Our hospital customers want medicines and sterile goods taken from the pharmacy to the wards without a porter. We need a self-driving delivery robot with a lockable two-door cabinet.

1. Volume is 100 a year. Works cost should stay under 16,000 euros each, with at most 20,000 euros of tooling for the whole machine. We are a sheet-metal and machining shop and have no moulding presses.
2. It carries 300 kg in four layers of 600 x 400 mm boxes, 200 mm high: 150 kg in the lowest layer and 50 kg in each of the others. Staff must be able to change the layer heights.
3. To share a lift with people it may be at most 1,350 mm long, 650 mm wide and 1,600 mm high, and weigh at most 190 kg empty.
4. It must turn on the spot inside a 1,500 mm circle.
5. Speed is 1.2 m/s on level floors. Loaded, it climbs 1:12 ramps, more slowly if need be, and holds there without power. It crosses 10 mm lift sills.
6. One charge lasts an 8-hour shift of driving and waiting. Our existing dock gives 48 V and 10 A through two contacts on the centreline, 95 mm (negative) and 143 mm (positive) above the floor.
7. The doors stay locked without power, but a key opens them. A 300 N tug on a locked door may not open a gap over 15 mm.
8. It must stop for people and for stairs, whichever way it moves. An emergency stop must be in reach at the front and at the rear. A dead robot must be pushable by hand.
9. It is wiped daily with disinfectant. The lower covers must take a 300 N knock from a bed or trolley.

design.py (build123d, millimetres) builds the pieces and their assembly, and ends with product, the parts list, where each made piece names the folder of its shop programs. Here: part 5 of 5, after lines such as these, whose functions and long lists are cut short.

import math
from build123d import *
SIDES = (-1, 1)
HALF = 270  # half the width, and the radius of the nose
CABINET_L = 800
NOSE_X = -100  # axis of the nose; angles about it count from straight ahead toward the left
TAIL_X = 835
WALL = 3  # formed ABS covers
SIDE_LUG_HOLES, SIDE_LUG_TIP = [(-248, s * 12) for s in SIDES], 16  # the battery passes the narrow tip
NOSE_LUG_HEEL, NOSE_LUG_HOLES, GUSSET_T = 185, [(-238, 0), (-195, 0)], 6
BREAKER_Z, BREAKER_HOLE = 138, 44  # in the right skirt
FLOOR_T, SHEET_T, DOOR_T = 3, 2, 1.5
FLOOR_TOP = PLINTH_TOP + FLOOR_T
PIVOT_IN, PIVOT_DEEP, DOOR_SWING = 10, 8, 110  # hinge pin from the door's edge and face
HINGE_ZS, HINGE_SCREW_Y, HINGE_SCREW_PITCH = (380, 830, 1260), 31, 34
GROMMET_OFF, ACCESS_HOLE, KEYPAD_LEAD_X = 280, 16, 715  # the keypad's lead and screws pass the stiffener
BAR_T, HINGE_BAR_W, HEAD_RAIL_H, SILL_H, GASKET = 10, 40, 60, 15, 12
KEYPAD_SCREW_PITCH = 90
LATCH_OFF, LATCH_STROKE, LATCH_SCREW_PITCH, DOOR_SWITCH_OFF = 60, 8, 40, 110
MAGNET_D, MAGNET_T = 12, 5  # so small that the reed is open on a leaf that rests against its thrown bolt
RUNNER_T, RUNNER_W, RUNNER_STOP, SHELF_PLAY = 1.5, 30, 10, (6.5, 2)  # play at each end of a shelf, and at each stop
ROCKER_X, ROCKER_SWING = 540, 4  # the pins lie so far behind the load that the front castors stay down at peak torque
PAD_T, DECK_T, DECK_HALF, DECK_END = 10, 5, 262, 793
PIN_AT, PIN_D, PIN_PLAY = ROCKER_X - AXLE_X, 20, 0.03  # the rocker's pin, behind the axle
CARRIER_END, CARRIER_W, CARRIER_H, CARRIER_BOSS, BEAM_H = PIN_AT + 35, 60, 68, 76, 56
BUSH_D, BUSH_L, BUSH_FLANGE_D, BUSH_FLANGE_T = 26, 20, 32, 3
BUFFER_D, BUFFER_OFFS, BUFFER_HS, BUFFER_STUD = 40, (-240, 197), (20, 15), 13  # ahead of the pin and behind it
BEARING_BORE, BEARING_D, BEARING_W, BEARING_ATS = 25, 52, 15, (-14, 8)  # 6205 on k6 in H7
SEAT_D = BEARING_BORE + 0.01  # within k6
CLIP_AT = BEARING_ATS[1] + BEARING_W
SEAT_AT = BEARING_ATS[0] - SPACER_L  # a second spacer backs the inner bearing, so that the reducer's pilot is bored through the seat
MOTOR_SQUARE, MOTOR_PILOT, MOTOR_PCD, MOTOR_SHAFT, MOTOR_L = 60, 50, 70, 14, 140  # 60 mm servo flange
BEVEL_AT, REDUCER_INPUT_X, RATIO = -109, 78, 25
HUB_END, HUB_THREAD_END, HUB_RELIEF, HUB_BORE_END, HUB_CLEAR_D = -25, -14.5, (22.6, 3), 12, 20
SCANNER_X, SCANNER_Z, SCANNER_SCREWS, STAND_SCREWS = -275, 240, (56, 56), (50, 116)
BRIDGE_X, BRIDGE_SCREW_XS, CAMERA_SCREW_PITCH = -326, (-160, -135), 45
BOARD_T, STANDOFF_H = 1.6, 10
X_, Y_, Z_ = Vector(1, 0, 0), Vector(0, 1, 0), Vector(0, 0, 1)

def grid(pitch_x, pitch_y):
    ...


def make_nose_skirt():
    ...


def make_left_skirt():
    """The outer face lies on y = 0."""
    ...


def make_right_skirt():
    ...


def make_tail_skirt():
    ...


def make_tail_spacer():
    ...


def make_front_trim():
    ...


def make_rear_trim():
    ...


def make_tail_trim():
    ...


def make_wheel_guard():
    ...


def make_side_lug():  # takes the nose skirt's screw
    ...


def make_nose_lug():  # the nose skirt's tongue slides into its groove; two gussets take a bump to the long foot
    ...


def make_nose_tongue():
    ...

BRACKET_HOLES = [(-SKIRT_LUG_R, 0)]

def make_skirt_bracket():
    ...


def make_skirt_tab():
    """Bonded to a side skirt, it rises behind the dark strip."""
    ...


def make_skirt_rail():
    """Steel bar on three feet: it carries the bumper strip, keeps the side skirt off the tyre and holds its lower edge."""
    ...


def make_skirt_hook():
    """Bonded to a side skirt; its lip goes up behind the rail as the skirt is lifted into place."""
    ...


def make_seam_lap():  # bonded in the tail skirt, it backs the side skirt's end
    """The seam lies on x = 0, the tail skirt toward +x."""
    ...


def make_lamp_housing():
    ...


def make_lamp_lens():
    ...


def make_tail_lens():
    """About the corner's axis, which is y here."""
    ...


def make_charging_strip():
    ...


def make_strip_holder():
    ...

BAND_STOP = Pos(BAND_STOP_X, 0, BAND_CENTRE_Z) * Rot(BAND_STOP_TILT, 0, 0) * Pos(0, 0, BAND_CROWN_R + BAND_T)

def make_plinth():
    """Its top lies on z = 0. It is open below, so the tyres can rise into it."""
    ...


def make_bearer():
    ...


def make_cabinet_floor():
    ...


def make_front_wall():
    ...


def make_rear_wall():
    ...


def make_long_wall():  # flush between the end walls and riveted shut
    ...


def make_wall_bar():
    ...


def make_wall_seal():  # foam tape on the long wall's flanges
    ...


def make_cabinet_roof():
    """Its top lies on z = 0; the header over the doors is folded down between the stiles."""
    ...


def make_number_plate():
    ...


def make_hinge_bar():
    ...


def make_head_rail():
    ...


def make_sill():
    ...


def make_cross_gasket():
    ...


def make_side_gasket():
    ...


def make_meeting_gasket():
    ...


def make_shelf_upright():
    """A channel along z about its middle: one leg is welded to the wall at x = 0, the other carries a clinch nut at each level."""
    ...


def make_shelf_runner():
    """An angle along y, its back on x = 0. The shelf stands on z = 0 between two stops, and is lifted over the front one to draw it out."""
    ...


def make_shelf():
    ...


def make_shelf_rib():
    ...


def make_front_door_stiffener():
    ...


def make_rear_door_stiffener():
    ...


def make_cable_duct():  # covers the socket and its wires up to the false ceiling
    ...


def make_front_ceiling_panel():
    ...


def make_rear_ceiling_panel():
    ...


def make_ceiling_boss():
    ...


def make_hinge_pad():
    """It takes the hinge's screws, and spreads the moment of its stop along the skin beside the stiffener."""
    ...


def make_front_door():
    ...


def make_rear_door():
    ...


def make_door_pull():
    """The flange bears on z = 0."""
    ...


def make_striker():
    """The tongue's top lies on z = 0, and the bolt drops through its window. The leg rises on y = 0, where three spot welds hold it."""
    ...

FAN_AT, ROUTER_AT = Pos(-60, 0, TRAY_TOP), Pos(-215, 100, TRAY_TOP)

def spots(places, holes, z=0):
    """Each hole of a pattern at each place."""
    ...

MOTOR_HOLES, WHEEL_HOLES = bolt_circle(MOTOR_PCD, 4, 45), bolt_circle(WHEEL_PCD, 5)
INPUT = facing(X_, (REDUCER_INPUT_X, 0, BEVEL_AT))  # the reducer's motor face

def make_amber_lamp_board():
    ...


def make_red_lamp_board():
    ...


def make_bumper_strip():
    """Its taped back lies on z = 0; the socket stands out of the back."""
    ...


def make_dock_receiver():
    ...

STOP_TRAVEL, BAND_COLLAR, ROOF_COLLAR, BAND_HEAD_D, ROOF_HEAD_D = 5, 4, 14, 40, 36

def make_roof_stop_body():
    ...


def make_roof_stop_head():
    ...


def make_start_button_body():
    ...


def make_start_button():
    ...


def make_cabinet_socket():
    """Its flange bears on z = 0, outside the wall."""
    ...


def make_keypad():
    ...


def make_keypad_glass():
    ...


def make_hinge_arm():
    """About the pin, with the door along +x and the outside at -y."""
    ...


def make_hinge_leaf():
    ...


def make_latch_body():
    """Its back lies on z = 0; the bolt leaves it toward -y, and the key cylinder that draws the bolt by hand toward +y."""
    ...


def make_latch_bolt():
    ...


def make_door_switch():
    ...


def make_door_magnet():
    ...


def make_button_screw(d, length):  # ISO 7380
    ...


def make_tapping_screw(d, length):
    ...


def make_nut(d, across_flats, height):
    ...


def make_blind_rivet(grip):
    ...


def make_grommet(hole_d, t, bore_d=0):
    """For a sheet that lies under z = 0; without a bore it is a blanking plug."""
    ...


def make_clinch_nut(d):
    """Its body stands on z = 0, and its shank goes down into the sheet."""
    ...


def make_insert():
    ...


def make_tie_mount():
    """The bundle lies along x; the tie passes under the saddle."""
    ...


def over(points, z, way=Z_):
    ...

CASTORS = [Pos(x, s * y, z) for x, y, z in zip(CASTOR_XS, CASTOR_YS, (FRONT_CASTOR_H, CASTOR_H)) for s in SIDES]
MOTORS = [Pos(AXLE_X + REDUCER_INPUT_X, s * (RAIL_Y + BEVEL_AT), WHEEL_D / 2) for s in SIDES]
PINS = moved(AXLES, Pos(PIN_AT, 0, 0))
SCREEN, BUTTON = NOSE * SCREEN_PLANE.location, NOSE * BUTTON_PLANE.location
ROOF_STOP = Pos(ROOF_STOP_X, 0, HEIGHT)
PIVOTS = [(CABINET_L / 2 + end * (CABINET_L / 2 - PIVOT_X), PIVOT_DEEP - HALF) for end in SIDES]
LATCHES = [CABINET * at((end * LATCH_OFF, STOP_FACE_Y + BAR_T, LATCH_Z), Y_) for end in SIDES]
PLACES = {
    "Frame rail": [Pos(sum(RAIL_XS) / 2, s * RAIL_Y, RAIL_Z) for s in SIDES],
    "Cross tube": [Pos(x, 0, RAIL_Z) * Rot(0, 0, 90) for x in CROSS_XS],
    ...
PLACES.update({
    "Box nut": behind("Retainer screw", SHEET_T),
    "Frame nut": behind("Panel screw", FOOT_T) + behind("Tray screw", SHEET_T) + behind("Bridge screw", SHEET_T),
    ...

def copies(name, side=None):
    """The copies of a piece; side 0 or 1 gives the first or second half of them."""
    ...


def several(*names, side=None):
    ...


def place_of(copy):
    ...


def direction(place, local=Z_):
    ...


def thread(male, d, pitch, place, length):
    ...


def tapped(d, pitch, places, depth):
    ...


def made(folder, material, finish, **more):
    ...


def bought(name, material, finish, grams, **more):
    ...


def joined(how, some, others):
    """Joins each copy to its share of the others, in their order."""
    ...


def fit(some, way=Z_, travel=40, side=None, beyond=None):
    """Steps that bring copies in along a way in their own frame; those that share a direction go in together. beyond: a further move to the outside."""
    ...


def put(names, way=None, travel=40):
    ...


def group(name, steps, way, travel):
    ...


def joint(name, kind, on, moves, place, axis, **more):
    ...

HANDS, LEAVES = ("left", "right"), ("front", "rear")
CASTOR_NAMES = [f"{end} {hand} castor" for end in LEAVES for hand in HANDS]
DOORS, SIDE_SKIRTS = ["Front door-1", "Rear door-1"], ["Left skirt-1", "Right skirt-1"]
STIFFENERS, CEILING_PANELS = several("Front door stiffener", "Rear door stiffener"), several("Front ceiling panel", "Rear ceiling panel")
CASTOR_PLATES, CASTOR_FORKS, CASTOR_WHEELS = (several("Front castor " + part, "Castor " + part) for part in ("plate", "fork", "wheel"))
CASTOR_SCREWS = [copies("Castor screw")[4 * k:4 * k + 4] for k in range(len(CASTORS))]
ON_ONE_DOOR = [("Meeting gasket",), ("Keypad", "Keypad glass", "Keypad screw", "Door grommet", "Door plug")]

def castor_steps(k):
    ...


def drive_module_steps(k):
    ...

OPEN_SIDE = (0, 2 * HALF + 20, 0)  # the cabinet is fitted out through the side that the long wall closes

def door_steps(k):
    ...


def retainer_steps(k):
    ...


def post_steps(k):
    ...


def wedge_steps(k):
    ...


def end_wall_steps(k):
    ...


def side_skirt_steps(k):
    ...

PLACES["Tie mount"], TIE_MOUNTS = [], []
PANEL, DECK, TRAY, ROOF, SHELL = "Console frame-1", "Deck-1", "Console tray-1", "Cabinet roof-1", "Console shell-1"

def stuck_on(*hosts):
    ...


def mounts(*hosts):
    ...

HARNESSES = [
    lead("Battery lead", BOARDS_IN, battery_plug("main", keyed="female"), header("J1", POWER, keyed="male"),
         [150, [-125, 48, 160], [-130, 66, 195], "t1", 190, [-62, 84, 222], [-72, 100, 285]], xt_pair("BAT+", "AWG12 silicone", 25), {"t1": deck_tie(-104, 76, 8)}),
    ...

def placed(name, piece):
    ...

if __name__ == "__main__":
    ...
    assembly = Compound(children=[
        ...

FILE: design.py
        *placed("Screen screw", make_button_screw(4, 8)),  # Screen screw
        *placed("Start button body", make_start_button_body()),  # Start button body
        *placed("Start button", make_start_button()),  # Start button
        *placed("Start button nut", make_nut(22, 25, 3)),  # Start button nut
        *placed("Nose skirt", make_nose_skirt()),  # Nose skirt
        *placed("Nose lug", make_nose_lug()),  # Nose lug
        *placed("Nose tongue", make_nose_tongue()),  # Nose tongue
        *placed("Lamp housing", make_lamp_housing()),  # Lamp housing
        *placed("Lamp lens", make_lamp_lens()),  # Lamp lens
        *placed("Amber lamp board", make_amber_lamp_board()),  # Amber lamp board
        *placed("Lamp screw", make_tapping_screw(2.9, 9.5)),  # Lamp screw
        *placed("Strip holder", make_strip_holder()),  # Strip holder
        *placed("Charging strip", make_charging_strip()),  # Charging strip
        *placed("Strip screw", make_button_screw(4, 10)),  # Strip screw
        *placed("Terminal screw", make_button_screw(4, 6)),  # Terminal screw
        *placed("Dock receiver", make_dock_receiver()),  # Dock receiver
        *placed("Left skirt", make_left_skirt()),  # Left skirt
        *placed("Right skirt", make_right_skirt()),  # Right skirt
        *placed("Breaker plug", make_grommet(BREAKER_HOLE, WALL)),  # Breaker plug
        *placed("Skirt rail", make_skirt_rail()),  # Skirt rail
        *placed("Bumper strip", make_bumper_strip()),  # Bumper strip
        *placed("Rail screw", make_button_screw(5, 10)),  # Rail screw
        *placed("Skirt hook", make_skirt_hook()),  # Skirt hook
        *placed("Side lug", make_side_lug()),  # Side lug
        *placed("Lug screw", make_button_screw(4, 10)),  # Lug screw
        *placed("Skirt screw", make_button_screw(4, 10)),  # Skirt screw
        *placed("Skirt bracket", make_skirt_bracket()),  # Skirt bracket
        *placed("Skirt tab", make_skirt_tab()),  # Skirt tab
        *placed("Skirt insert", make_insert()),  # Skirt insert
        *placed("Tab screw", make_button_screw(4, 10)),  # Tab screw
        *placed("Front trim", make_front_trim()),  # Front trim
        *placed("Rear trim", make_rear_trim()),  # Rear trim
        *placed("Wheel guard", make_wheel_guard()),  # Wheel guard
        *placed("Tail skirt", make_tail_skirt()),  # Tail skirt
        *placed("Tail trim", make_tail_trim()),  # Tail trim
        *placed("Tail spacer", make_tail_spacer()),  # Tail spacer
        *placed("Seam lap", make_seam_lap()),  # Seam lap
        *placed("Tail screw", make_button_screw(4, 30)),  # Tail screw
        *placed("Tail lens", make_tail_lens()),  # Tail lens
        *placed("Red lamp board", make_red_lamp_board()),  # Red lamp board
        *placed("Tail lamp screw", make_tapping_screw(2.9, 9.5)),  # Tail lamp screw
        *placed("Plinth", make_plinth()),  # Plinth
        *placed("Bearer", make_bearer()),  # Bearer
        *placed("Cabinet floor", make_cabinet_floor()),  # Cabinet floor
        *placed("Cabinet bolt", make_button_screw(8, 50)),  # Cabinet bolt
        *placed("Front wall", make_front_wall()),  # Front wall
        *placed("Rear wall", make_rear_wall()),  # Rear wall
        *placed("Long wall", make_long_wall()),  # Long wall
        *placed("Wall bar", make_wall_bar()),  # Wall bar
        *placed("Wall rivet", make_blind_rivet(SHEET_T + BAR_T)),  # Wall rivet
        *placed("Wall seal", make_wall_seal()),  # Wall seal
        *placed("Cabinet roof", make_cabinet_roof()),  # Cabinet roof
        *placed("Ceiling boss", make_ceiling_boss()),  # Ceiling boss
        *placed("Front ceiling panel", make_front_ceiling_panel()),  # Front ceiling panel
        *placed("Rear ceiling panel", make_rear_ceiling_panel()),  # Rear ceiling panel
        *placed("Ceiling screw", make_button_screw(5, 12)),  # Ceiling screw
        *placed("Cable duct", make_cable_duct()),  # Cable duct
        *placed("Number plate", make_number_plate()),  # Number plate
        *placed("Hinge bar", make_hinge_bar()),  # Hinge bar
        *placed("Head rail", make_head_rail()),  # Head rail
        *placed("Sill", make_sill()),  # Sill
        *placed("Cross gasket", make_cross_gasket()),  # Cross gasket
        *placed("Side gasket", make_side_gasket()),  # Side gasket
        *placed("Meeting gasket", make_meeting_gasket()),  # Meeting gasket
        *placed("Shelf upright", make_shelf_upright()),  # Shelf upright
        *placed("Shelf runner", make_shelf_runner()),  # Shelf runner
        *placed("Shelf", make_shelf()),  # Shelf
        *placed("Shelf rib", make_shelf_rib()),  # Shelf rib
        *placed("Shelf screw", make_button_screw(5, 8)),  # Shelf screw
        *placed("Shelf nut", make_clinch_nut(5)),  # Shelf nut
        *placed("Latch body", make_latch_body()),  # Latch body
        *placed("Latch bolt", make_latch_bolt()),  # Latch bolt
        *placed("Latch screw", make_button_screw(4, 10)),  # Latch screw
        *placed("Door switch", make_door_switch()),  # Door switch
        *placed("Rear stop button body", make_roof_stop_body()),  # Rear stop button body
        *placed("Rear stop button head", make_roof_stop_head()),  # Rear stop button head
        *placed("Rear stop button nut", make_nut(22, 26, 5)),  # Rear stop button nut
        *placed("Cabinet socket", make_cabinet_socket()),  # Cabinet socket
        *placed("Cabinet socket nut", make_nut(16, 20, 3)),  # Cabinet socket nut
        *placed("Front door", make_front_door()),  # Front door
        *placed("Rear door", make_rear_door()),  # Rear door
        *placed("Front door stiffener", make_front_door_stiffener()),  # Front door stiffener
        *placed("Rear door stiffener", make_rear_door_stiffener()),  # Rear door stiffener
        *placed("Striker", make_striker()),  # Striker
        *placed("Door magnet", make_door_magnet()),  # Door magnet
        *placed("Door pull", make_door_pull()),  # Door pull
        *placed("Pull screw", make_button_screw(4, 10)),  # Pull screw
        *placed("Door grommet", make_grommet(ACCESS_HOLE, DOOR_T, 11)),  # Door grommet
        *placed("Door plug", make_grommet(ACCESS_HOLE, DOOR_T)),  # Door plug
        *placed("Keypad", make_keypad()),  # Keypad
        *placed("Keypad glass", make_keypad_glass()),  # Keypad glass
        *placed("Keypad screw", make_button_screw(4, 8)),  # Keypad screw
        *placed("Hinge arm", make_hinge_arm()),  # Hinge arm
        *placed("Hinge leaf", make_hinge_leaf()),  # Hinge leaf
        *placed("Hinge pad", make_hinge_pad()),  # Hinge pad
        *placed("Door screw", make_button_screw(5, 8)),  # Door screw
        *placed("Hinge screw", make_button_screw(5, 12)),  # Hinge screw
        *placed("Tie mount", make_tie_mount()),  # Tie mount
    ])

    STEEL, SHEET_STEEL, STAINLESS = "mild steel S235", "steel DC01", "stainless steel 304"
    ALLOY, SHEET_ALLOY = "aluminium 6061-T6", "aluminium 5052-H32"
    WHITE, GREY, BLACK, ZINC, ANODISED = "#e6e6de paint", "#73776f paint", "black paint", "zinc steel", "anodised aluminium"
    WHITE_ABS, GREY_ABS = "#e9eae3 plastic", "#73776f plastic"
    CASTOR = "hospital swivel castor with sealed races, 100 x 32 polyurethane wheel, holes 80 x 60, 150 kg"
    FRONT_CASTOR = "hospital swivel castor with sealed races, 125 x 32 polyurethane wheel, holes 80 x 60, 150 kg"
    MOTOR = "brushless servo motor 60 mm, 48 V 400 W, 1.27 N m at 3000 rpm, with 1.3 N m spring brake and 2500-line encoder with U, V, W tracks"
    REDUCER = "right-angle planetary reducer, size 60, 25:1, 40 N m, sealed"
    KEY = "parallel key DIN 6885 A 5 x 5 x 20"
    SCANNER = "safety laser scanner 270 degrees, 24 V 6 W, two OSSD outputs, four fields picked by two input pairs, Ethernet"
    SAFETY = "safety controller 24 V for vehicles: two scanner ports, ten two-channel sensor inputs, two switch strip inputs, stop and reset inputs, speed monitor, STO and brake outputs for two axes"
    BUFFER_THREADS = [thread(True, 8, 1.25, Location(), -BUFFER_STUD)]
    FAN = "low-noise brushless fan 80 mm, 24 V 2 W"
    RADIO = "Wi-Fi and 4G router 12 V 6 W with two stub antennas"
    DISPLAY = "touchscreen 10.1 inch, 12 V 8 W, USB-C video and touch"
    SONAR = "ultrasonic range sensor, two 16 mm transducers, 24 V, RS485 in and through"
    GUARD_SONAR = "ultrasonic safety sensor, two 16 mm transducers, 24 V, two OSSD outputs, RS485 in and through"
    FRONT_STOP = "emergency stop button 22 mm, low 40 mm head, twist release, 2 NC"
    REAR_STOP = "emergency stop button 22 mm, 36 mm head, twist release, 2 NC"
    START = "panel push button 22 mm, momentary, flush, with plug"
    MAIN_SWITCH = "panel push switch 22 mm, latching, flush, 1 NO and 2 NC, with plug"
    RELEASE = "panel key switch 22 mm, spring return, key free at rest only, 2 changeover and 1 NC, with plug"
    WALL_SOCKET = "panel socket M12, 12 pins, M16 thread, solder cups"
    LATCH = "gear-motor latch 24 V 7 W, 30 N, sprung bolt with a switch for its last 1 mm of throw, 8 mm stroke, locked without power, coded RS485, key override"
    READER = "keypad with card and fingerprint reader, 24 V, RS485"
    HINGE = "concealed torque hinge for sheet-metal doors, 0.4 N m, stop at 110 degrees"

    frame_steps = [
        *put(copies("Frame rail")[:1]), *fit("Cross tube", Z_, 50), *fit(copies("Frame rail")[1:], Y_), *fit("Castor pad", -Z_),
        *put(copies("Nose horn"), -X_, 50), *fit("Wheel pad", -Z_), *fit("Buffer pad", -Z_), *fit("Rocker cheek"), *fit("Deck lug"), *fit("Plate hanger", -Z_),
        *group("box", put(["Battery box-1"]) + fit("Box nut") + fit("Foot strap", -Z_), -Z_, 40), *mounts(*several("Frame rail", "Cross tube"))]
    power_steps = put(["Power plate-1"]) + fit("Servo drive") + fit("Power unit screw") + put(["Laser scanner-2", "Scanner window-2"], Z_) + fit("Rear scanner screw")
    scanner_steps = put(["Scanner stand-1"]) + put(["Laser scanner-1", "Scanner window-1"], Z_) + fit("Scanner screw")
    camera_steps = put(["Camera bridge-1"]) + mounts("Camera bridge-1") + fit("Depth camera") + fit("Camera screw")
    band_steps = [
        *put(["Band-1"]), *fit("Band boss", -Z_), *fit("Loudspeaker", -Z_), *fit("Band ultrasonic sensor", -Z_),
        *put(several("Front stop button body", "Front stop button head"), direction(BAND_STOP), 50), *fit("Front stop button nut", Z_, 50),
        *put(several("Main switch body", "Main switch button"), Y_), *fit("Main switch nut"),
        *put(several("Brake release body", "Brake release barrel"), Y_), *fit("Brake release nut")]
    shell_steps = [
        *put(["Console shell-1"]), *fit("Neck", Z_, 50), *fit("Waist strip", -Z_, 50), *fit("Inlay backing", X_), *fit("Left inlay", -X_), *fit("Right inlay", -X_),
        *fit("Wide slot liner", X_, 250, 0), *fit("Wide slot liner", X_, 250, 1), *fit("Short slot liner", X_), *fit("Shell lug", X_), *fit("Shell insert"),
        *mounts(SHELL), *fit("Shell ultrasonic sensor", -Z_)]
    cap_steps = [
        *put(["Console cap-1"]), *fit("Screen frame", -Z_), *fit("Screen insert"), *fit("Visor carrier", X_), *fit("Visor", -X_), *fit("Cap clip", X_),
        *fit("Eye ring"), *fit("Eye pupil"), *fit("Eye board", -Z_), *fit("Eye screw"),
        *put(["Touchscreen-1", "Touchscreen glass-1"], direction(SCREEN, -Z_)), *fit("Screen seal"), *fit("Screen screw"),
        *put(["Start button body-1", "Start button-1"], direction(BUTTON)), *fit("Start button nut")]
    nose_steps = [
        *put(["Nose skirt-1"]), *fit("Nose tongue", X_), *fit("Lamp housing", X_), *fit("Lamp lens", -X_), *fit("Amber lamp board", -Z_), *fit("Lamp screw"),
        *fit("Strip holder", X_), *fit("Charging strip"), *fit("Strip screw"), *fit("Terminal screw"), *fit("Nose ultrasonic sensor", -Z_), *fit("Dock receiver", -Z_)]
    tail_steps = put(["Tail skirt-1"]) + fit("Tail spacer") + fit("Tail trim") + fit("Tail lens", -Z_) + fit("Red lamp board", -Z_) + fit("Tail lamp screw") + fit("Seam lap", Z_, 5, beyond=(-40, 0, 0))
    tail_steps += wedge_steps(0) + wedge_steps(1)
    lug_steps = [step for lug, insert in zip(several("Side lug", "Skirt bracket"), copies("Skirt insert")) for step in group(lug.lower(), put([lug]) + fit([insert]), -Z_, 25)]
    lug_steps += fit("Nose lug", -Z_, 25)
    screwed = [lug for name, holes in (("Side lug", SIDE_LUG_HOLES), ("Skirt bracket", BRACKET_HOLES), ("Nose lug", NOSE_LUG_HOLES)) for lug in copies(name) for _ in holes]
    for bolt, lug in zip(copies("Lug screw"), screwed):
        lug_steps += fit([bolt], Z_, 30 if "bracket" in lug else 80, beyond=[90 * v for v in direction(place_of(lug), -X_)])
    cabinet_steps = put(["Cabinet floor-1"]) + end_wall_steps(0) + end_wall_steps(1) + fit("Sill") + fit("Head rail", Z_, 70)
    cabinet_steps += group("roof", put([ROOF]) + fit("Ceiling boss", -Z_), Z_, 70)
    ceiling_steps = [{"put": [panel], "path": [[0, 0, -20], [-50 * end, 0, 0], OPEN_SIDE]} for panel, end in zip(CEILING_PANELS, SIDES)]
    shelf_steps = fit("Shelf runner", X_, 20, beyond=OPEN_SIDE) + fit("Shelf screw", beyond=OPEN_SIDE)
    for shelf, rib in zip(copies("Shelf"), copies("Shelf rib")):
        shelf_steps += [{"group": shelf.lower(), "steps": put([shelf]) + fit([rib])}, {"put": ["@" + shelf.lower()], "path": [[0, 0, RUNNER_STOP + 2], [0, -2 * HALF, 0]]}]

    product = {
        "name": "Hospital delivery robot with cabinet",
        "yearly": 100,
        # Screws that run in steel, aluminium or clinch nuts go in with medium thread lock; terminal screws and those in plastics go in dry
        "pieces": {
            "Frame rail": made("frame_rail", STEEL, BLACK),
            "Cross tube": made("cross_tube", STEEL, BLACK),
            "Castor pad": made("castor_pad", STEEL, BLACK),
            "Nose horn": made("nose_horn", STEEL, BLACK),
            "Wheel pad": made("wheel_pad", STEEL, BLACK),
            "Buffer pad": made("buffer_pad", STEEL, BLACK),
            "Rocker cheek": made("rocker_cheek", STEEL, BLACK),
            "Deck lug": made("deck_lug", STEEL, BLACK),
            "Plate hanger": made("plate_hanger", STEEL, BLACK),
            "Battery box": made("battery_box", SHEET_STEEL, BLACK),
            "Foot strap": made("foot_strap", STEEL, BLACK),
            "Battery": bought("LiFePO4 battery pack 48 V 40 Ah with BMS, thermistors, 30 A breaker, precharge, on-off input, CAN, switched charge port and handle", "steel", "blue paint", 20000),
            "Battery retainer": made("battery_retainer", SHEET_STEEL, ZINC),
            "Battery pad": made("battery_pad", "foam", "light grey rubber"),
            "Retainer screw": {"bought": "ISO7380 M4x8"},
            "Box nut": {"bought": "CLINCH M4"},
            "Deck": made("deck", SHEET_ALLOY, ANODISED),
            "Deck edge guard": bought("grommet edging for 5 mm sheet", "rubber", "black rubber", 4, flexible=True),
            "Deck screw": {"bought": "ISO10642 M6x16"},
            "Front castor plate": bought(FRONT_CASTOR, ZINC, ZINC, 295),
            "Front castor fork": bought(FRONT_CASTOR, ZINC, ZINC, 335),
            "Front castor wheel": bought(FRONT_CASTOR, "rubber", "grey", 285),
            "Castor plate": bought(CASTOR, ZINC, ZINC, 295),
            "Castor fork": bought(CASTOR, ZINC, ZINC, 304),
            "Castor wheel": bought(CASTOR, "rubber", "grey", 198),
            "Castor screw": {"bought": "ISO7380 M8x16"},
            "Wheel carrier": made("wheel_carrier", ALLOY, ANODISED),
            "Rocker bush": bought("flanged sintered bush 20 x 26 x 20, flange 32 x 3", "sintered bronze", "bronze", 34),
            "Rocker arm": made("rocker_arm", "structural steel S355", BLACK),
            "Arm screw": {"bought": "ISO4762 M8x70"},
            "Front buffer": bought("rubber buffer 40 x 20 with stud M8 x 13, 70 Shore A", "rubber", "black rubber", 52, threads=BUFFER_THREADS),
            "Rear buffer": bought("rubber buffer 40 x 15 with stud M8 x 13, 70 Shore A", "rubber", "black rubber", 45, threads=BUFFER_THREADS),
            "Rocker pin": made("rocker_pin", "alloy steel 42CrMo4", "blackened steel"),
            "Pin screw": {"bought": "ISO4762 M5x12"},
            "Hub bearing inner ring": {"bought": "BEARING 6205"},
            "Hub bearing outer ring": {"bought": "BEARING 6205"},
            "Inner spacer": made("inner_spacer", "steel C45", "blackened steel"),
            "Outer spacer": made("outer_spacer", "steel C45", "blackened steel"),
            "Bearing circlip": bought("bore circlip DIN 472 52 x 2, groove 55 x 2.15", "spring steel", "blackened steel", 9, flexible=True),
            "Hub shaft": made("hub_shaft", "alloy steel 42CrMo4", "blackened steel", threads=[thread(True, BEARING_BORE, 1.5, Pos(0, 0, HUB_END), HUB_THREAD_END - HUB_END)]),
            "Hub locknut": bought("self-locking bearing locknut KM5, M25 x 1.5", "steel", "steel", 30, threads=[thread(False, BEARING_BORE, 1.5, Location(), 7)]),
            "Wheel rim": made("wheel_rim", ALLOY, "aluminium"),
            "Tyre": made("tyre", "rubber NR", "#6b6e69 rubber"),
            "Wheel screw": {"bought": "ISO4762 M8x20"},
            "Reducer housing": bought(REDUCER, "aluminium", "aluminium", 1150, threads=tapped(5, 0.8, spots([INPUT.location], MOTOR_HOLES), -12)),
            "Reducer output": bought(REDUCER, "steel", "steel", 380),
            "Reducer input": bought(REDUCER, "steel", "steel", 190),
            "Output key": bought(KEY, "steel", "steel", 4),
            "Reducer screw": {"bought": "ISO4762 M5x16"},
            "Motor stator": bought(MOTOR, "aluminium", "black paint", 1400),
            "Motor rotor": bought(MOTOR, "steel", "steel", 480),
            "Motor key": bought(KEY, "steel", "steel", 4),
            "Motor screw": {"bought": "ISO4762 M5x16"},

            "Power plate": made("power_plate", SHEET_ALLOY, ANODISED),
            "Power plate screw": {"bought": "ISO7380 M6x16"},
            "Servo drive": bought("servo drive 48 V, 12 A rated, 30 A peak, CANopen, encoder input and output, stop ramp input and two-channel STO", "aluminium", "black paint", 420),
            "Power unit screw": {"bought": "ISO7380 M4x8"},
            "Converter 24 V": bought("DC-DC converter 48 V to 24 V 8 A", "aluminium", "aluminium", 330),
            "Converter 12 V": bought("DC-DC converter 48 V to 12 V 5 A", "aluminium", "aluminium", 300),
            "Inertial unit": bought("six-axis inertial measurement unit, USB", "aluminium", "orange paint", 45),
            "Deck unit screw": {"bought": "ISO7380 M4x8"},
            "Sensor post": made("sensor_post", SHEET_STEEL, BLACK),
            "Post nut": {"bought": "CLINCH M4"},
            "Post screw": {"bought": "ISO7380 M4x8"},
            "Sensor wedge": made("sensor_wedge", "PA12", "black plastic"),
            "Wedge insert": {"bought": "INSERT M4x6"},
            "Floor sensor": bought("laser time-of-flight sensor for stair edges, 2 m, 20 ms, 24 V 0.7 W, two outputs that are on while the floor lies in a taught window", "abs", "black plastic", 14),
            "Floor sensor screw": {"bought": "ISO7380 M4x8"},
            "Scanner stand": made("scanner_stand", SHEET_STEEL, BLACK),
            "Laser scanner": bought(SCANNER, "aluminium", "dark grey paint", 620, threads=tapped(4, 0.7, over(grid(*SCANNER_SCREWS), 0), 8)),
            "Scanner window": bought(SCANNER, "pc", "black plastic", 180),
            "Scanner screw": {"bought": "ISO7380 M4x8"},
            "Rear scanner screw": {"bought": "ISO7380 M4x12"},
            "Stand screw": {"bought": "ISO7380 M4x8"},
            "Console frame": made("console_frame", SHEET_STEEL, BLACK),
            "Frame nut": {"bought": "CLINCH M4"},
            "Standoff nut": {"bought": "CLINCH M3"},
            "Console bolt": {"bought": "ISO7380 M8x16"},
            "Computer": bought("fanless industrial computer 24 V 45 W, CAN, 2 x LAN, USB, 2 x 5 W audio amplifier", "aluminium", "dark grey paint", 2200),
            "Safety controller": bought(SAFETY, "pa6", "yellow plastic", 600),
            "Standby battery": bought("standby battery module 24 V 0.8 Ah with charger, output fused 2 A", "abs", "grey plastic", 320),
            "Panel screw": {"bought": "ISO7380 M4x8"},
            "Board standoff": bought("hexagon standoff M3 x 10, male-female", "brass", "brass", 2, threads=[thread(True, 3, 0.5, Location(), -6), thread(False, 3, 0.5, Pos(0, 0, STANDOFF_H), -6)]),
            "IO board": made("io_board", "FR4", "green"),
            "Power board": made("power_board", "FR4", "green"),
            "Board screw": {"bought": "ISO7380 M3x6"},
            "Camera bridge": made("camera_bridge", SHEET_STEEL, BLACK),
            "Depth camera": bought("stereo depth camera 90 x 25 x 25, USB-C", "aluminium", "black plastic", 75, threads=tapped(3, 0.5, [Pos(s * CAMERA_SCREW_PITCH / 2, 0, 0) for s in SIDES], 6)),
            "Camera screw": {"bought": "ISO7380 M3x6"},
            "Bridge screw": {"bought": "ISO7380 M4x8"},
            "Console tray": made("console_tray", SHEET_STEEL, BLACK),
            "Tray edge guard": bought("grommet edging for 2 mm sheet", "rubber", "black rubber", 3, flexible=True),
            "Tray screw": {"bought": "ISO7380 M4x8"},
            "Tray nut": {"bought": "CLINCH M4"},
            "Fan frame": bought(FAN, "pbt", "black plastic", 44),
            "Fan rotor": bought(FAN, "pbt", "black plastic", 30),
            "Fan screw": {"bought": "ISO7380 M4x30"},
            "Router": bought(RADIO, "aluminium", "grey paint", 220),
            "Router antenna": bought(RADIO, "tpe", "black plastic", 8),
            "Router screw": {"bought": "ISO7380 M4x8"},
            "Band": made("band", SHEET_ALLOY, GREY),
            "Band boss": made("band_boss", ALLOY, GREY),
            "Band screw": {"bought": "ISO7380 M5x12"},
            "Loudspeaker": bought("loudspeaker 60 mm, 8 ohm, 5 W, with adhesive rim gasket", "steel", "black plastic", 70),
            "Front stop button body": bought(FRONT_STOP, "pa6", "black plastic", 36, threads=[thread(True, 22, 1.5, Location(), -16)]),
            "Front stop button head": bought(FRONT_STOP, "pa6", "#a8241a plastic", 12),
            "Front stop button nut": bought(FRONT_STOP, "pa6", "grey plastic", 3, threads=[thread(False, 22, 1.5, Location(), 5)]),
            "Main switch body": bought(MAIN_SWITCH, "stainless steel 304", "dark grey paint", 29, threads=[thread(True, 22, 1, Location(), -16)]),
            "Main switch button": bought(MAIN_SWITCH, "stainless steel 304", "dark grey paint", 5),
            "Main switch nut": bought(MAIN_SWITCH, "brass", "nickel", 5, threads=[thread(False, 22, 1, Location(), 3)]),
            "Brake release body": bought(RELEASE, "stainless steel 304", "stainless steel", 32, threads=[thread(True, 22, 1, Location(), -16)]),
            "Brake release barrel": bought(RELEASE, "brass", "nickel", 16),
            "Brake release nut": bought(RELEASE, "brass", "nickel", 5, threads=[thread(False, 22, 1, Location(), 3)]),
            "Shell ultrasonic sensor": bought(SONAR, "abs", "black plastic", 18),
            "Band ultrasonic sensor": bought(GUARD_SONAR, "abs", "black plastic", 18),
            "Nose ultrasonic sensor": bought(GUARD_SONAR, "abs", "black plastic", 18),
            "Side ultrasonic sensor": bought(GUARD_SONAR, "abs", "black plastic", 18),
            "Console shell": made("console_shell", "ABS", WHITE_ABS),
            "Neck": made("neck", "ABS", GREY_ABS),
            "Waist strip": made("waist_strip", "ABS", GREY_ABS),
            "Left inlay": made("left_inlay", "ABS", GREY_ABS),
            "Right inlay": made("right_inlay", "ABS", GREY_ABS),
            "Inlay backing": made("inlay_backing", "ABS", WHITE_ABS),
            "Wide slot liner": made("scanner_liner", "PA12", WHITE_ABS),
            "Short slot liner": made("camera_liner", "PA12", "black plastic"),
            "Shell lug": made("shell_lug", "PA12", "white plastic"),
            "Shell insert": {"bought": "INSERT M4x6"},
            "Lower shell screw": {"bought": "ISO7380 M4x12"},
            "Upper shell screw": {"bought": "ISO7380 M4x8"},
            "Console cap": made("console_cap", "ABS", WHITE_ABS),
            "Cap clip": made("cap_clip", "PA12", "white plastic"),
            "Visor": made("visor", "PC", "#07080a plastic"),
            "Visor carrier": made("visor_carrier", "PA12", "black plastic"),
            "Eye ring": made("eye_ring", "resin", "#d6e6ff plastic"),
            "Eye pupil": made("eye_pupil", "acrylic", "#0b1c4d plastic"),
            "Eye board": made("eye_board", "FR4", "green"),
            "Eye screw": {"bought": "TAPPING 2.9x9.5"},
            "Screen frame": made("screen_frame", "PA12", "white plastic"),
            "Screen insert": {"bought": "INSERT M4x6"},
            "Touchscreen": bought(DISPLAY, "steel", "black paint", 480),
            "Touchscreen glass": bought(DISPLAY, "glass", "#a9d8ee plastic", 170),
            "Screen seal": made("screen_seal", "foam", "light grey rubber"),
            "Screen screw": {"bought": "ISO7380 M4x8"},
            "Start button body": bought(START, "stainless steel 304", "dark grey paint", 29, threads=[thread(True, 22, 1, Location(), -16)]),
            "Start button": bought(START, "stainless steel 304", "dark grey paint", 5),
            "Start button nut": bought(START, "brass", "nickel", 5, threads=[thread(False, 22, 1, Location(), 3)]),
            "Nose skirt": made("nose_skirt", "ABS", WHITE_ABS),
            "Nose lug": made("nose_lug", "PA12", "white plastic"),
            "Nose tongue": made("nose_tongue", "PA12", "white plastic"),
            "Lamp housing": made("lamp_housing", "PA12", "black plastic"),
            "Lamp lens": made("lamp_lens", "PETG", "#f58a4b plastic"),
            "Amber lamp board": made("amber_lamp_board", "FR4", "green"),
            "Lamp screw": {"bought": "TAPPING 2.9x9.5"},
            "Strip holder": made("strip_holder", "PA12", "black plastic"),
            "Charging strip": made("charging_strip", "copper", "#8a7d55 nickel"),
            "Strip screw": {"bought": "ISO7380 M4x10"},
            "Terminal screw": {"bought": "ISO7380 M4x6"},
            "Dock receiver": bought("infrared docking receiver 24 V, open collector", "abs", "grey plastic", 6),
            "Left skirt": made("left_skirt", "ABS", WHITE_ABS),
            "Right skirt": made("right_skirt", "ABS", WHITE_ABS),
            "Breaker plug": bought("blanking grommet for a 44 mm hole in 3 mm sheet", "rubber", "white rubber", 10),
            "Skirt rail": made("skirt_rail", "structural steel S355", ZINC),
            "Bumper strip": bought("self-adhesive safety switch strip 14 x 4 x 690, closes at 10 N, 8.2 kohm end resistor, rear socket", "pvc", "black rubber", 60),
            "Rail screw": {"bought": "ISO7380 M5x10"},
            "Skirt hook": made("skirt_hook", "PA12", "white plastic"),
            "Side lug": made("side_lug", "PA12", "white plastic"),
            "Lug screw": {"bought": "ISO7380 M4x10"},
            "Skirt screw": {"bought": "ISO7380 M4x10"},
            "Skirt bracket": made("skirt_bracket", "PA12", "black plastic"),
            "Skirt tab": made("skirt_tab", "PA12", "black plastic"),
            "Skirt insert": {"bought": "INSERT M4x6"},
            "Tab screw": {"bought": "ISO7380 M4x10", "finish": "blackened steel"},
            "Front trim": made("front_trim", "rubber EPDM", "black rubber"),
            "Rear trim": made("rear_trim", "rubber EPDM", "black rubber"),
            "Wheel guard": made("wheel_guard", "ABS", GREY_ABS),
            "Tail skirt": made("tail_skirt", "ABS", WHITE_ABS),
            "Tail trim": made("tail_trim", "rubber EPDM", "black rubber"),
            "Tail spacer": made("tail_spacer", "PA12", "black plastic"),
            "Seam lap": made("seam_lap", "PA12", "white plastic"),
            "Tail screw": {"bought": "ISO7380 M4x30"},
            "Tail lens": made("tail_lens", "PETG", "#7a1d14 plastic"),
            "Red lamp board": made("red_lamp_board", "FR4", "green"),
            "Tail lamp screw": {"bought": "TAPPING 2.9x9.5"},
            "Plinth": made("plinth", SHEET_ALLOY, GREY),
            "Bearer": made("bearer", ALLOY, "aluminium"),
            "Cabinet floor": made("cabinet_floor", SHEET_ALLOY, WHITE),
            "Cabinet bolt": {"bought": "ISO7380 M8x50"},
            "Front wall": made("front_wall", SHEET_ALLOY, WHITE),
            "Rear wall": made("rear_wall", SHEET_ALLOY, WHITE),
            "Long wall": made("long_wall", SHEET_ALLOY, WHITE),
            "Wall bar": made("wall_bar", ALLOY, WHITE),
            "Wall rivet": bought("closed-end blind rivet ISO 15973 4.8 x 18", "aluminium", WHITE, 1.2),
            "Wall seal": made("wall_seal", "foam", "light grey rubber"),
            "Cabinet roof": made("cabinet_roof", SHEET_ALLOY, WHITE),
            "Ceiling boss": made("ceiling_boss", ALLOY, WHITE),
            "Front ceiling panel": made("front_ceiling_panel", SHEET_ALLOY, WHITE),
            "Rear ceiling panel": made("rear_ceiling_panel", SHEET_ALLOY, WHITE),
            "Ceiling screw": {"bought": "ISO7380 M5x12"},
            "Cable duct": made("cable_duct", STAINLESS, "stainless steel"),
            "Number plate": made("number_plate", "acrylic", "#f6f4f2 plastic"),
            "Hinge bar": made("hinge_bar", ALLOY, WHITE),
            "Head rail": made("head_rail", ALLOY, WHITE),
            "Sill": made("sill", ALLOY, WHITE),
            "Cross gasket": made("cross_gasket", "foam", "light grey rubber"),
            "Side gasket": made("side_gasket", "foam", "light grey rubber"),
            "Meeting gasket": made("meeting_gasket", "foam", "light grey rubber"),
            "Shelf upright": made("shelf_upright", SHEET_ALLOY, WHITE),
            "Shelf runner": made("shelf_runner", STAINLESS, "stainless steel"),
            "Shelf": made("shelf", STAINLESS, "stainless steel"),
            "Shelf rib": made("shelf_rib", STAINLESS, "stainless steel"),
            "Shelf screw": {"bought": "ISO7380 M5x8"},
            "Shelf nut": {"bought": "CLINCH M5"},
            "Latch body": bought(LATCH, "steel", ZINC, 125),
            "Latch bolt": bought(LATCH, "steel", "chrome", 22),
            "Latch screw": {"bought": "ISO7380 M4x10"},
            "Door switch": bought("reed door contact, normally open, 100 V 0.5 A, upright close-differential reed: closes by 1.7 mT, opens by 1 mT", "abs", "white plastic", 5),
            "Rear stop button body": bought(REAR_STOP, "pa6", "black plastic", 40, threads=[thread(True, 22, 1.5, Location(), -16)]),
            "Rear stop button head": bought(REAR_STOP, "pa6", "#a8241a plastic", 14),
            "Rear stop button nut": bought(REAR_STOP, "pa6", "grey plastic", 3, threads=[thread(False, 22, 1.5, Location(), 5)]),
            "Cabinet socket": bought(WALL_SOCKET, "brass", "nickel", 22, threads=[thread(True, 16, 1.5, Location(), -12)]),
            "Cabinet socket nut": bought(WALL_SOCKET, "brass", "nickel", 4, threads=[thread(False, 16, 1.5, Location(), 3)]),
            "Front door": made("front_door", SHEET_ALLOY, WHITE),
            "Rear door": made("rear_door", SHEET_ALLOY, WHITE),
            "Front door stiffener": made("front_door_stiffener", SHEET_ALLOY, WHITE),
            "Rear door stiffener": made("rear_door_stiffener", SHEET_ALLOY, WHITE),
            "Striker": made("striker", SHEET_ALLOY, WHITE),
            "Door magnet": {"bought": f"MAGNET {MAGNET_D}x{MAGNET_T}"},
            "Door pull": made("door_pull", ALLOY, "#5d6158 paint"),
            "Pull screw": {"bought": "ISO7380 M4x10"},
            "Door grommet": bought("grommet for a 16 mm hole in 1.5 mm sheet, bore 11", "rubber", "light grey rubber", 1),
            "Door plug": bought("blanking grommet for a 16 mm hole in 1.5 mm sheet", "rubber", "light grey rubber", 1.3),
            "Keypad": bought(READER, "zinc", "#8b8d88 paint", 260, threads=tapped(4, 0.7, [Pos(0, s * KEYPAD_SCREW_PITCH / 2, 0) for s in SIDES], 8)),
            "Keypad glass": bought(READER, "glass", "black plastic", 22),
            "Keypad screw": {"bought": "ISO7380 M4x8"},
            "Hinge arm": bought(HINGE, "steel", ZINC, 65),
            "Hinge leaf": bought(HINGE, "steel", ZINC, 55),
            "Hinge pad": made("hinge_pad", SHEET_ALLOY, WHITE),
            "Door screw": {"bought": "ISO7380 M5x8"},
            "Hinge screw": {"bought": "ISO7380 M5x12"},
            "Tie mount": bought("self-adhesive cable tie mount 19 x 19", "pa6", "white plastic", 0.8),
        },
        "bodies": {
            "chassis": ["Frame rail-1"],
            **{hand + " rocker": [*several("Wheel carrier", "Rocker bush", "Rocker arm", "Arm screw", "Front buffer", "Rear buffer",
                                           "Hub bearing outer ring", "Outer spacer", "Bearing circlip", "Reducer housing", "Reducer screw", "Motor stator",
                                           "Motor screw", side=k), CASTOR_PLATES[2 + k], *CASTOR_SCREWS[2 + k]] for k, hand in enumerate(HANDS)},
            **{hand + " wheel": several("Hub shaft", "Hub bearing inner ring", "Inner spacer", "Hub locknut", "Wheel rim", "Tyre", "Wheel screw",
                                        "Reducer output", "Output key", side=k) for k, hand in enumerate(HANDS)},
            **{hand + " rotor": several("Motor rotor", "Motor key", "Reducer input", side=k) for k, hand in enumerate(HANDS)},
            **{name + " fork": [copy] for name, copy in zip(CASTOR_NAMES, CASTOR_FORKS)},
            **{name + " wheel": [copy] for name, copy in zip(CASTOR_NAMES, CASTOR_WHEELS)},
            **{leaf + " door": [DOORS[k], STIFFENERS[k], *several("Striker", "Door magnet", "Door pull", "Pull screw", "Hinge leaf", "Hinge pad",
                                                                  "Door screw", side=k), *several(*ON_ONE_DOOR[k]), *stuck_on(DOORS[k])]
               for k, leaf in enumerate(LEAVES)},
            **{leaf + " bolt": copies("Latch bolt", k) for k, leaf in enumerate(LEAVES)},
            "front stop head": ["Front stop button head-1"],
            "rear stop head": ["Rear stop button head-1"],
            "start button": ["Start button-1"],
            "main button": ["Main switch button-1"],
            "release barrel": ["Brake release barrel-1"],
            "fan rotor": ["Fan rotor-1"],
        },
        "joins": [
            # MIG-welded frame
            *[[copy, rail, "weld"] for copy in several("Cross tube", "Battery box") for rail in copies("Frame rail")],
            *[j for name in ("Castor pad", "Wheel pad", "Buffer pad", "Deck lug") for j in joined("weld", name, "Frame rail")],
            *joined("weld", several("Castor pad", "Nose horn"), copies("Cross tube")[3:]), *joined("weld", "Rocker cheek", "Wheel pad"),
            *joined("weld", "Plate hanger", copies("Cross tube")[1:3]), *joined("weld", "Foot strap", "Battery box"),
            # Drive modules
            *joined("press", "Rocker bush", "Wheel carrier"), *joined("press", "Hub bearing inner ring", "Hub shaft"), *joined("overmould", "Tyre", "Wheel rim"),
            # TIG-welded cabinet and band; ribs, stiffeners and strikers are spot-welded
            *[[wall, lid, "weld"] for wall in several("Front wall", "Rear wall") for lid in several("Cabinet floor", "Cabinet roof")],
            *[j for name in ("Hinge bar", "Wall bar", "Shelf upright") for j in joined("weld", name, several("Front wall", "Rear wall"))],
            *joined("weld", "Sill", "Cabinet floor"), *joined("weld", "Head rail", "Cabinet roof"), *joined("weld", "Hinge bar", "Head rail"),
            *joined("weld", "Shelf rib", "Shelf"), *joined("weld", "Band boss", "Band"),
            *joined("weld", STIFFENERS, DOORS), *joined("weld", "Striker", STIFFENERS), *joined("weld", "Hinge pad", DOORS), *joined("weld", "Ceiling boss", "Cabinet roof"),
            *joined("stake", "Wall rivet", copies("Wall bar")[::-1]),
            # Stuck on with adhesive tape
            *joined("glue", "Number plate", "Front wall"), *joined("glue", "Cross gasket", several("Sill", "Head rail")), *joined("glue", "Side gasket", "Hinge bar"),
            *joined("glue", "Door switch", "Head rail"), *joined("glue", "Door magnet", STIFFENERS), *joined("glue", several("Loudspeaker", "Band ultrasonic sensor"), "Band"),
            *joined("glue", "Meeting gasket", "Front door"), *joined("glue", "Battery pad", "Battery retainer"), *[[mount, host, "glue"] for mount, host in TIE_MOUNTS],
            *joined("glue", "Wall seal", "Long wall"), *joined("glue", "Cable duct", "Front wall"), *joined("glue", "Screen seal", "Touchscreen"),
            *joined("glue", "Bumper strip", "Skirt rail"),
            # Bonded into the covers with methacrylate; sensors and lenses with silicone, so that they can be pushed out.
            # In cap and tail skirt a jig places them from the outer face, and the adhesive takes up the wall's scatter.
            *joined("glue", several("Neck", "Waist strip", "Inlay backing", "Wide slot liner", "Short slot liner", "Shell ultrasonic sensor"), "Console shell"),
            *joined("glue", several("Left inlay", "Right inlay"), "Inlay backing"), *joined("glue", "Shell lug", several("Waist strip", "Neck")),
            *joined("glue", several("Screen frame", "Visor carrier", "Cap clip"), "Console cap"),
            *joined("glue", several("Visor", "Eye ring"), "Visor carrier"), *joined("glue", "Eye pupil", "Eye ring"),
            *joined("glue", several("Nose tongue", "Lamp housing", "Strip holder", "Nose ultrasonic sensor", "Dock receiver"), "Nose skirt"),
            *joined("glue", "Lamp lens", "Lamp housing"),
            *[j for name in ("Front trim", "Rear trim", "Wheel guard", "Skirt tab", "Skirt hook", "Side ultrasonic sensor") for j in joined("glue", name, SIDE_SKIRTS)],
            *joined("glue", several("Tail spacer", "Tail trim", "Tail lens", "Seam lap", "Sensor wedge"), "Tail skirt"),
            *joined("snap", "Cap clip", "Console tray"), *joined("snap", "Breaker plug", "Right skirt"), *joined("snap", several("Door grommet", "Door plug"), STIFFENERS[1:]),
            *joined("press", "Shell insert", "Shell lug"), *joined("press", "Screen insert", "Screen frame"), *joined("press", "Skirt insert", several("Side lug", "Skirt bracket")),
            *joined("press", several("Frame nut", "Standoff nut"), "Console frame"), *joined("press", "Tray nut", "Console tray"), *joined("press", "Box nut", "Battery box"),
            *joined("press", "Shelf nut", "Shelf upright"), *joined("press", "Post nut", "Sensor post"), *joined("press", "Wedge insert", "Sensor wedge"),
            # The shelves lie on their runners
            *[[shelf, runner, how] for runner, shelf, how in joined("rests", "Shelf runner", "Shelf")],
            # Bought units come with their glass bonded in
            *joined("glue", "Keypad glass", "Keypad"), *joined("glue", "Touchscreen glass", "Touchscreen"), *joined("glue", "Scanner window", "Laser scanner"),
        ],
        "joints": [
            # The floor sets the rockers: a wheel drops below its level only where the floor falls away. A 1:12 ramp takes 2.7 degrees
            *[joint(hand + " suspension", "hinge", "chassis", hand + " rocker", pin, Y_, range=[-ROCKER_SWING, ROCKER_SWING], holds_by="load") for hand, pin in zip(HANDS, PINS)],
            *[joint(hand + " wheel", "hinge", hand + " rocker", hand + " wheel", tyre, -Y_) for hand, tyre in zip(HANDS, PLACES["Tyre"])],
            *[joint(hand + " rotor", "hinge", hand + " rocker", hand + " rotor", motor, X_) for hand, motor in zip(HANDS, MOTORS)],
            *[joint(name + " swivel", "hinge", body, name + " fork", place, Z_)
              for name, body, place in zip(CASTOR_NAMES, ("chassis", "chassis", "left rocker", "right rocker"), CASTORS)],
            *[joint(name + " wheel", "hinge", name + " fork", name + " wheel", place_of(wheel), -Y_) for name, wheel in zip(CASTOR_NAMES, CASTOR_WHEELS)],
            *[joint(leaf + " latch", "slide", "chassis", leaf + " bolt", place, Z_, range=[0, LATCH_STROKE]) for leaf, place in zip(LEAVES, LATCHES)],
            *[joint(leaf + " door", "hinge", "chassis", leaf + " door", Pos(*pivot, HINGE_ZS[1]), Z_ * end, range=[0, DOOR_SWING], after={leaf + " latch": LATCH_STROKE},
                    holds_by=[copies("Hinge leaf", k)[1], copies("Hinge arm", k)[1]]) for k, (leaf, pivot, end) in enumerate(zip(LEAVES, PIVOTS, SIDES))],
            joint("front stop", "slide", "chassis", "front stop head", BAND_STOP, direction(BAND_STOP, -Z_), range=[0, STOP_TRAVEL]),
            joint("rear stop", "slide", "chassis", "rear stop head", ROOF_STOP, -Z_, range=[0, STOP_TRAVEL]),
            joint("start", "slide", "chassis", "start button", BUTTON, direction(BUTTON, -Z_), range=[0, 3]),
            joint("main switch", "slide", "chassis", "main button", MAIN_SWITCH_PLACE, -Y_, range=[0, 3]),
            joint("brake release", "hinge", "chassis", "release barrel", RELEASE_PLACE, -Y_, range=[0, 45]),
            joint("fan", "hinge", "chassis", "fan rotor", FAN_AT, Z_),
        ],
        "stops": [
            *[{"joint": hand + " suspension", "at": way * ROCKER_SWING, "between": several(*pair, side=k)}
              for k, hand in enumerate(HANDS) for way, *pair in ((1, "Front buffer", "Buffer pad"), (-1, "Rear buffer", "Frame rail"))],
            *[{"joint": leaf + " door", "at": DOOR_SWING, "between": [copies("Hinge leaf", k)[0], copies("Hinge arm", k)[0]]} for k, leaf in enumerate(LEAVES)],
        ],
        "couples": [{"follows": hand + " rotor", "drive": hand + " wheel", "ratio": RATIO * SIDES[k], "between": several("Reducer input", "Reducer output", side=k), "unit": True}
                    for k, hand in enumerate(HANDS)],
        # A swinging door squeezes the foam at its heel, and wipes the strip between the leaves
        "bends": [*[list(pair) for pair in zip(copies("Side gasket"), DOORS)], *[[strip, leaf] for strip in copies("Cross gasket") for leaf in DOORS],
                  ["Meeting gasket-1", DOORS[1]]],
        # 1.27 N m x 25 x 0.88 at the wheel, and the drive's current limit sets the peak; 115 rpm gives 1.2 m/s.
        # The peak is for sills and stops: the robot sets off at 0.5 m/s2, and takes slopes at 0.3 m/s2 and half speed
        "drives": [
            *[{"joint": hand + " wheel", "by": several("Motor stator", "Motor rotor", side=k), "rated": 27.9, "peak": 60, "speed": 690, "brake": True} for k, hand in enumerate(HANDS)],
            *[{"joint": leaf + " latch", "by": several("Latch body", "Latch bolt", side=k), "rated": 30, "peak": 40, "speed": 20} for k, leaf in enumerate(LEAVES)],
        ],
        "rolls": {"along": [-1, 0, 0], "wheels": [*[[hand + " wheel", tyre] for hand, tyre in zip(HANDS, copies("Tyre"))],
                                                   *[[name + " wheel", wheel] for name, wheel in zip(CASTOR_NAMES, CASTOR_WHEELS)]]},
        "tools": [{"on": "Cabinet floor-1", "at": [CABINET_L / 2, 0, FLOOR_TOP], "payload_kg": 300}],
        "carries": [{"on": ["Cabinet floor-1"], "newtons": 1500}, *[{"on": [shelf], "newtons": 500} for shelf in copies("Shelf")]],
        "spec": {"size": [TAIL_X - NOSE_X + HALF, None, None], "grams": 150000, "volts": 48, "watts": 950, "run_hours": 8},
        "tolerances": {
            # Seat and pilot, and the hub's bore and seat, run true within the 0.03 that the reducer's spigot and shaft can float
            "Wheel carrier": {"general": "ISO 2768-mK", "datums": [[CARRIER_BOSS, -CARRIER_W / 2, 0], [BEARING_D / 2, 0, 0]],
                              "features": [{"at": [0, 0, 0], "d": BEARING_D, "size": "H7"}, {"at": [PIN_AT, 0, 0], "d": BUSH_D, "size": "H7"},
                                           {"at": [0, SEAT_AT - 4, 0], "d": MOTOR_PILOT, "size": "H7", "position": 0.03}]},
            "Hub shaft": {"general": "ISO 2768-mK", "datums": [[0, SEAT_D / 2 + 2, CLIP_AT], [0, SEAT_D / 2, BEARING_ATS[1]]],
                          "features": [{"at": [0, SEAT_D / 2, BEARING_ATS[1]], "size": [-0.008, 0.005], "ra": 0.8},
                                       {"at": [0, 0, 0], "d": MOTOR_SHAFT, "size": "H7", "position": 0.02}]},
            "Rocker pin": {"general": "ISO 2768-mK", "features": [{"at": [0, (PIN_D - PIN_PLAY) / 2, 0], "size": "js7", "ra": 0.4}]},
            "Rocker cheek": {"general": "ISO 2768-mK", "features": [{"at": [0, 0, PAD_T / 2], "d": PIN_D, "size": "H8"}]},
        },
        "harnesses": HARNESSES,
        "order": [
            *frame_steps,
            *castor_steps(0), *castor_steps(1), *drive_module_steps(0), *drive_module_steps(1),
            *group("power plate", power_steps, -Z_, 100), *fit("Power plate screw"),
            *group("deck", put([DECK]) + fit("Deck edge guard") + mounts(DECK), Z_, 40), *fit("Deck screw"),
            *group("console frame", put([PANEL]) + fit("Frame nut") + fit("Standoff nut"), Z_, 40),
            *fit("Console bolt"), *mounts(PANEL), *fit("Converter 24 V"), *fit("Converter 12 V"), *fit("Inertial unit"), *fit("Deck unit screw"),
            *group("band", band_steps, X_, 130), *fit("Band screw"),
            *fit("Computer"), *fit("Safety controller"), *fit("Standby battery"), *fit("Panel screw"),
            *fit("Board standoff"), *fit("IO board"), *fit("Power board"), *fit("Board screw"), *post_steps(0), *post_steps(1),
            *group("scanner", scanner_steps, Z_, 40), *fit("Stand screw", Z_, 12), *group("camera", camera_steps, -X_, 70), *fit("Bridge screw"),
            *group("tray", [*put([TRAY]), *fit("Tray nut"), *fit("Tray edge guard"), *mounts(TRAY), *put(["Fan frame-1", "Fan rotor-1"], Z_), *fit("Fan screw"),
                            *put(several("Router", "Router antenna"), Z_), *fit("Router screw")], Z_, 20), *fit("Tray screw", Z_, 12),
            *fit("Bearer"), *fit("Plinth"), *group("cabinet", cabinet_steps, Z_, 50), *fit("Cabinet bolt", Z_, 60, beyond=OPEN_SIDE), *fit("Number plate"),
            *fit(stuck_on("Front wall-1")[:3], Z_, 130), *fit(stuck_on("Front wall-1", ROOF, "Head rail-1")[3:], Z_, 80, beyond=OPEN_SIDE),
            *fit("Cabinet socket", Z_, 20), *fit("Cabinet socket nut", Z_, 60, beyond=OPEN_SIDE),
            *put(several("Rear stop button body", "Rear stop button head"), Z_, 50), *fit("Rear stop button nut", Z_, 70, beyond=(0, -HALF - 30, 0)),
            *[{"put": several("Latch body", "Latch bolt", side=k), "path": [[0, 0, -70], OPEN_SIDE]} for k in (0, 1)], *fit("Latch screw", Z_, 2 * HALF),
            *fit("Door switch", Z_, 2 * HALF), *fit("Cable duct", Z_, 90, beyond=OPEN_SIDE), *ceiling_steps, *fit("Ceiling screw", Z_, 20, beyond=OPEN_SIDE),
            *shelf_steps, *fit("Cross gasket", Z_, 14, beyond=(0, -40, -20), side=1), *fit("Cross gasket", side=0),
            *fit("Side gasket", Z_, 20, beyond=(0, -40, 0)), *door_steps(0), *door_steps(1),
            *put(["Keypad-1", "Keypad glass-1"], -Y_), *fit("Keypad screw", Z_, 2 * HALF), *fit("Door plug", Z_, 2 * HALF),
            *group("long wall", put(["Long wall-1"]) + fit("Wall seal"), Y_, 40), *fit("Wall rivet"),
            *group("shell", shell_steps, -X_, 320), *fit("Lower shell screw", Z_, 36, beyond=(-160, 0, 0)), *fit("Upper shell screw"),
            # The harnesses were tied through the empty battery box
            *fit("Battery", Y_, 500), *retainer_steps(0), *retainer_steps(1),
            *lug_steps, *group("nose skirt", nose_steps, -X_, 380), *fit("Skirt screw"),
            *group("tail skirt", tail_steps, X_, 80), *fit("Tail screw"), *side_skirt_steps(0), *side_skirt_steps(1),
            *group("cap", cap_steps, Z_, 120),
        ],
        "show": [
            {"light": True, "seconds": 0.2},
            {"move": {"roll": 600}, "seconds": 1.8},
            {"move": {leaf + " latch": LATCH_STROKE for leaf in LEAVES}, "seconds": 0.4},
            {"move": {leaf + " door": DOOR_SWING - 5 for leaf in LEAVES}, "seconds": 1.4},
            {"move": {leaf + " door": 0 for leaf in LEAVES}, "seconds": 1.2},
            {"move": {leaf + " latch": 0 for leaf in LEAVES}, "seconds": 0.2},
            {"move": {"roll": 500, **{name + " swivel": 180 for name in CASTOR_NAMES}}, "seconds": 0.6},
            {"move": {"roll": 0}, "seconds": 1.2},
        ],
    }
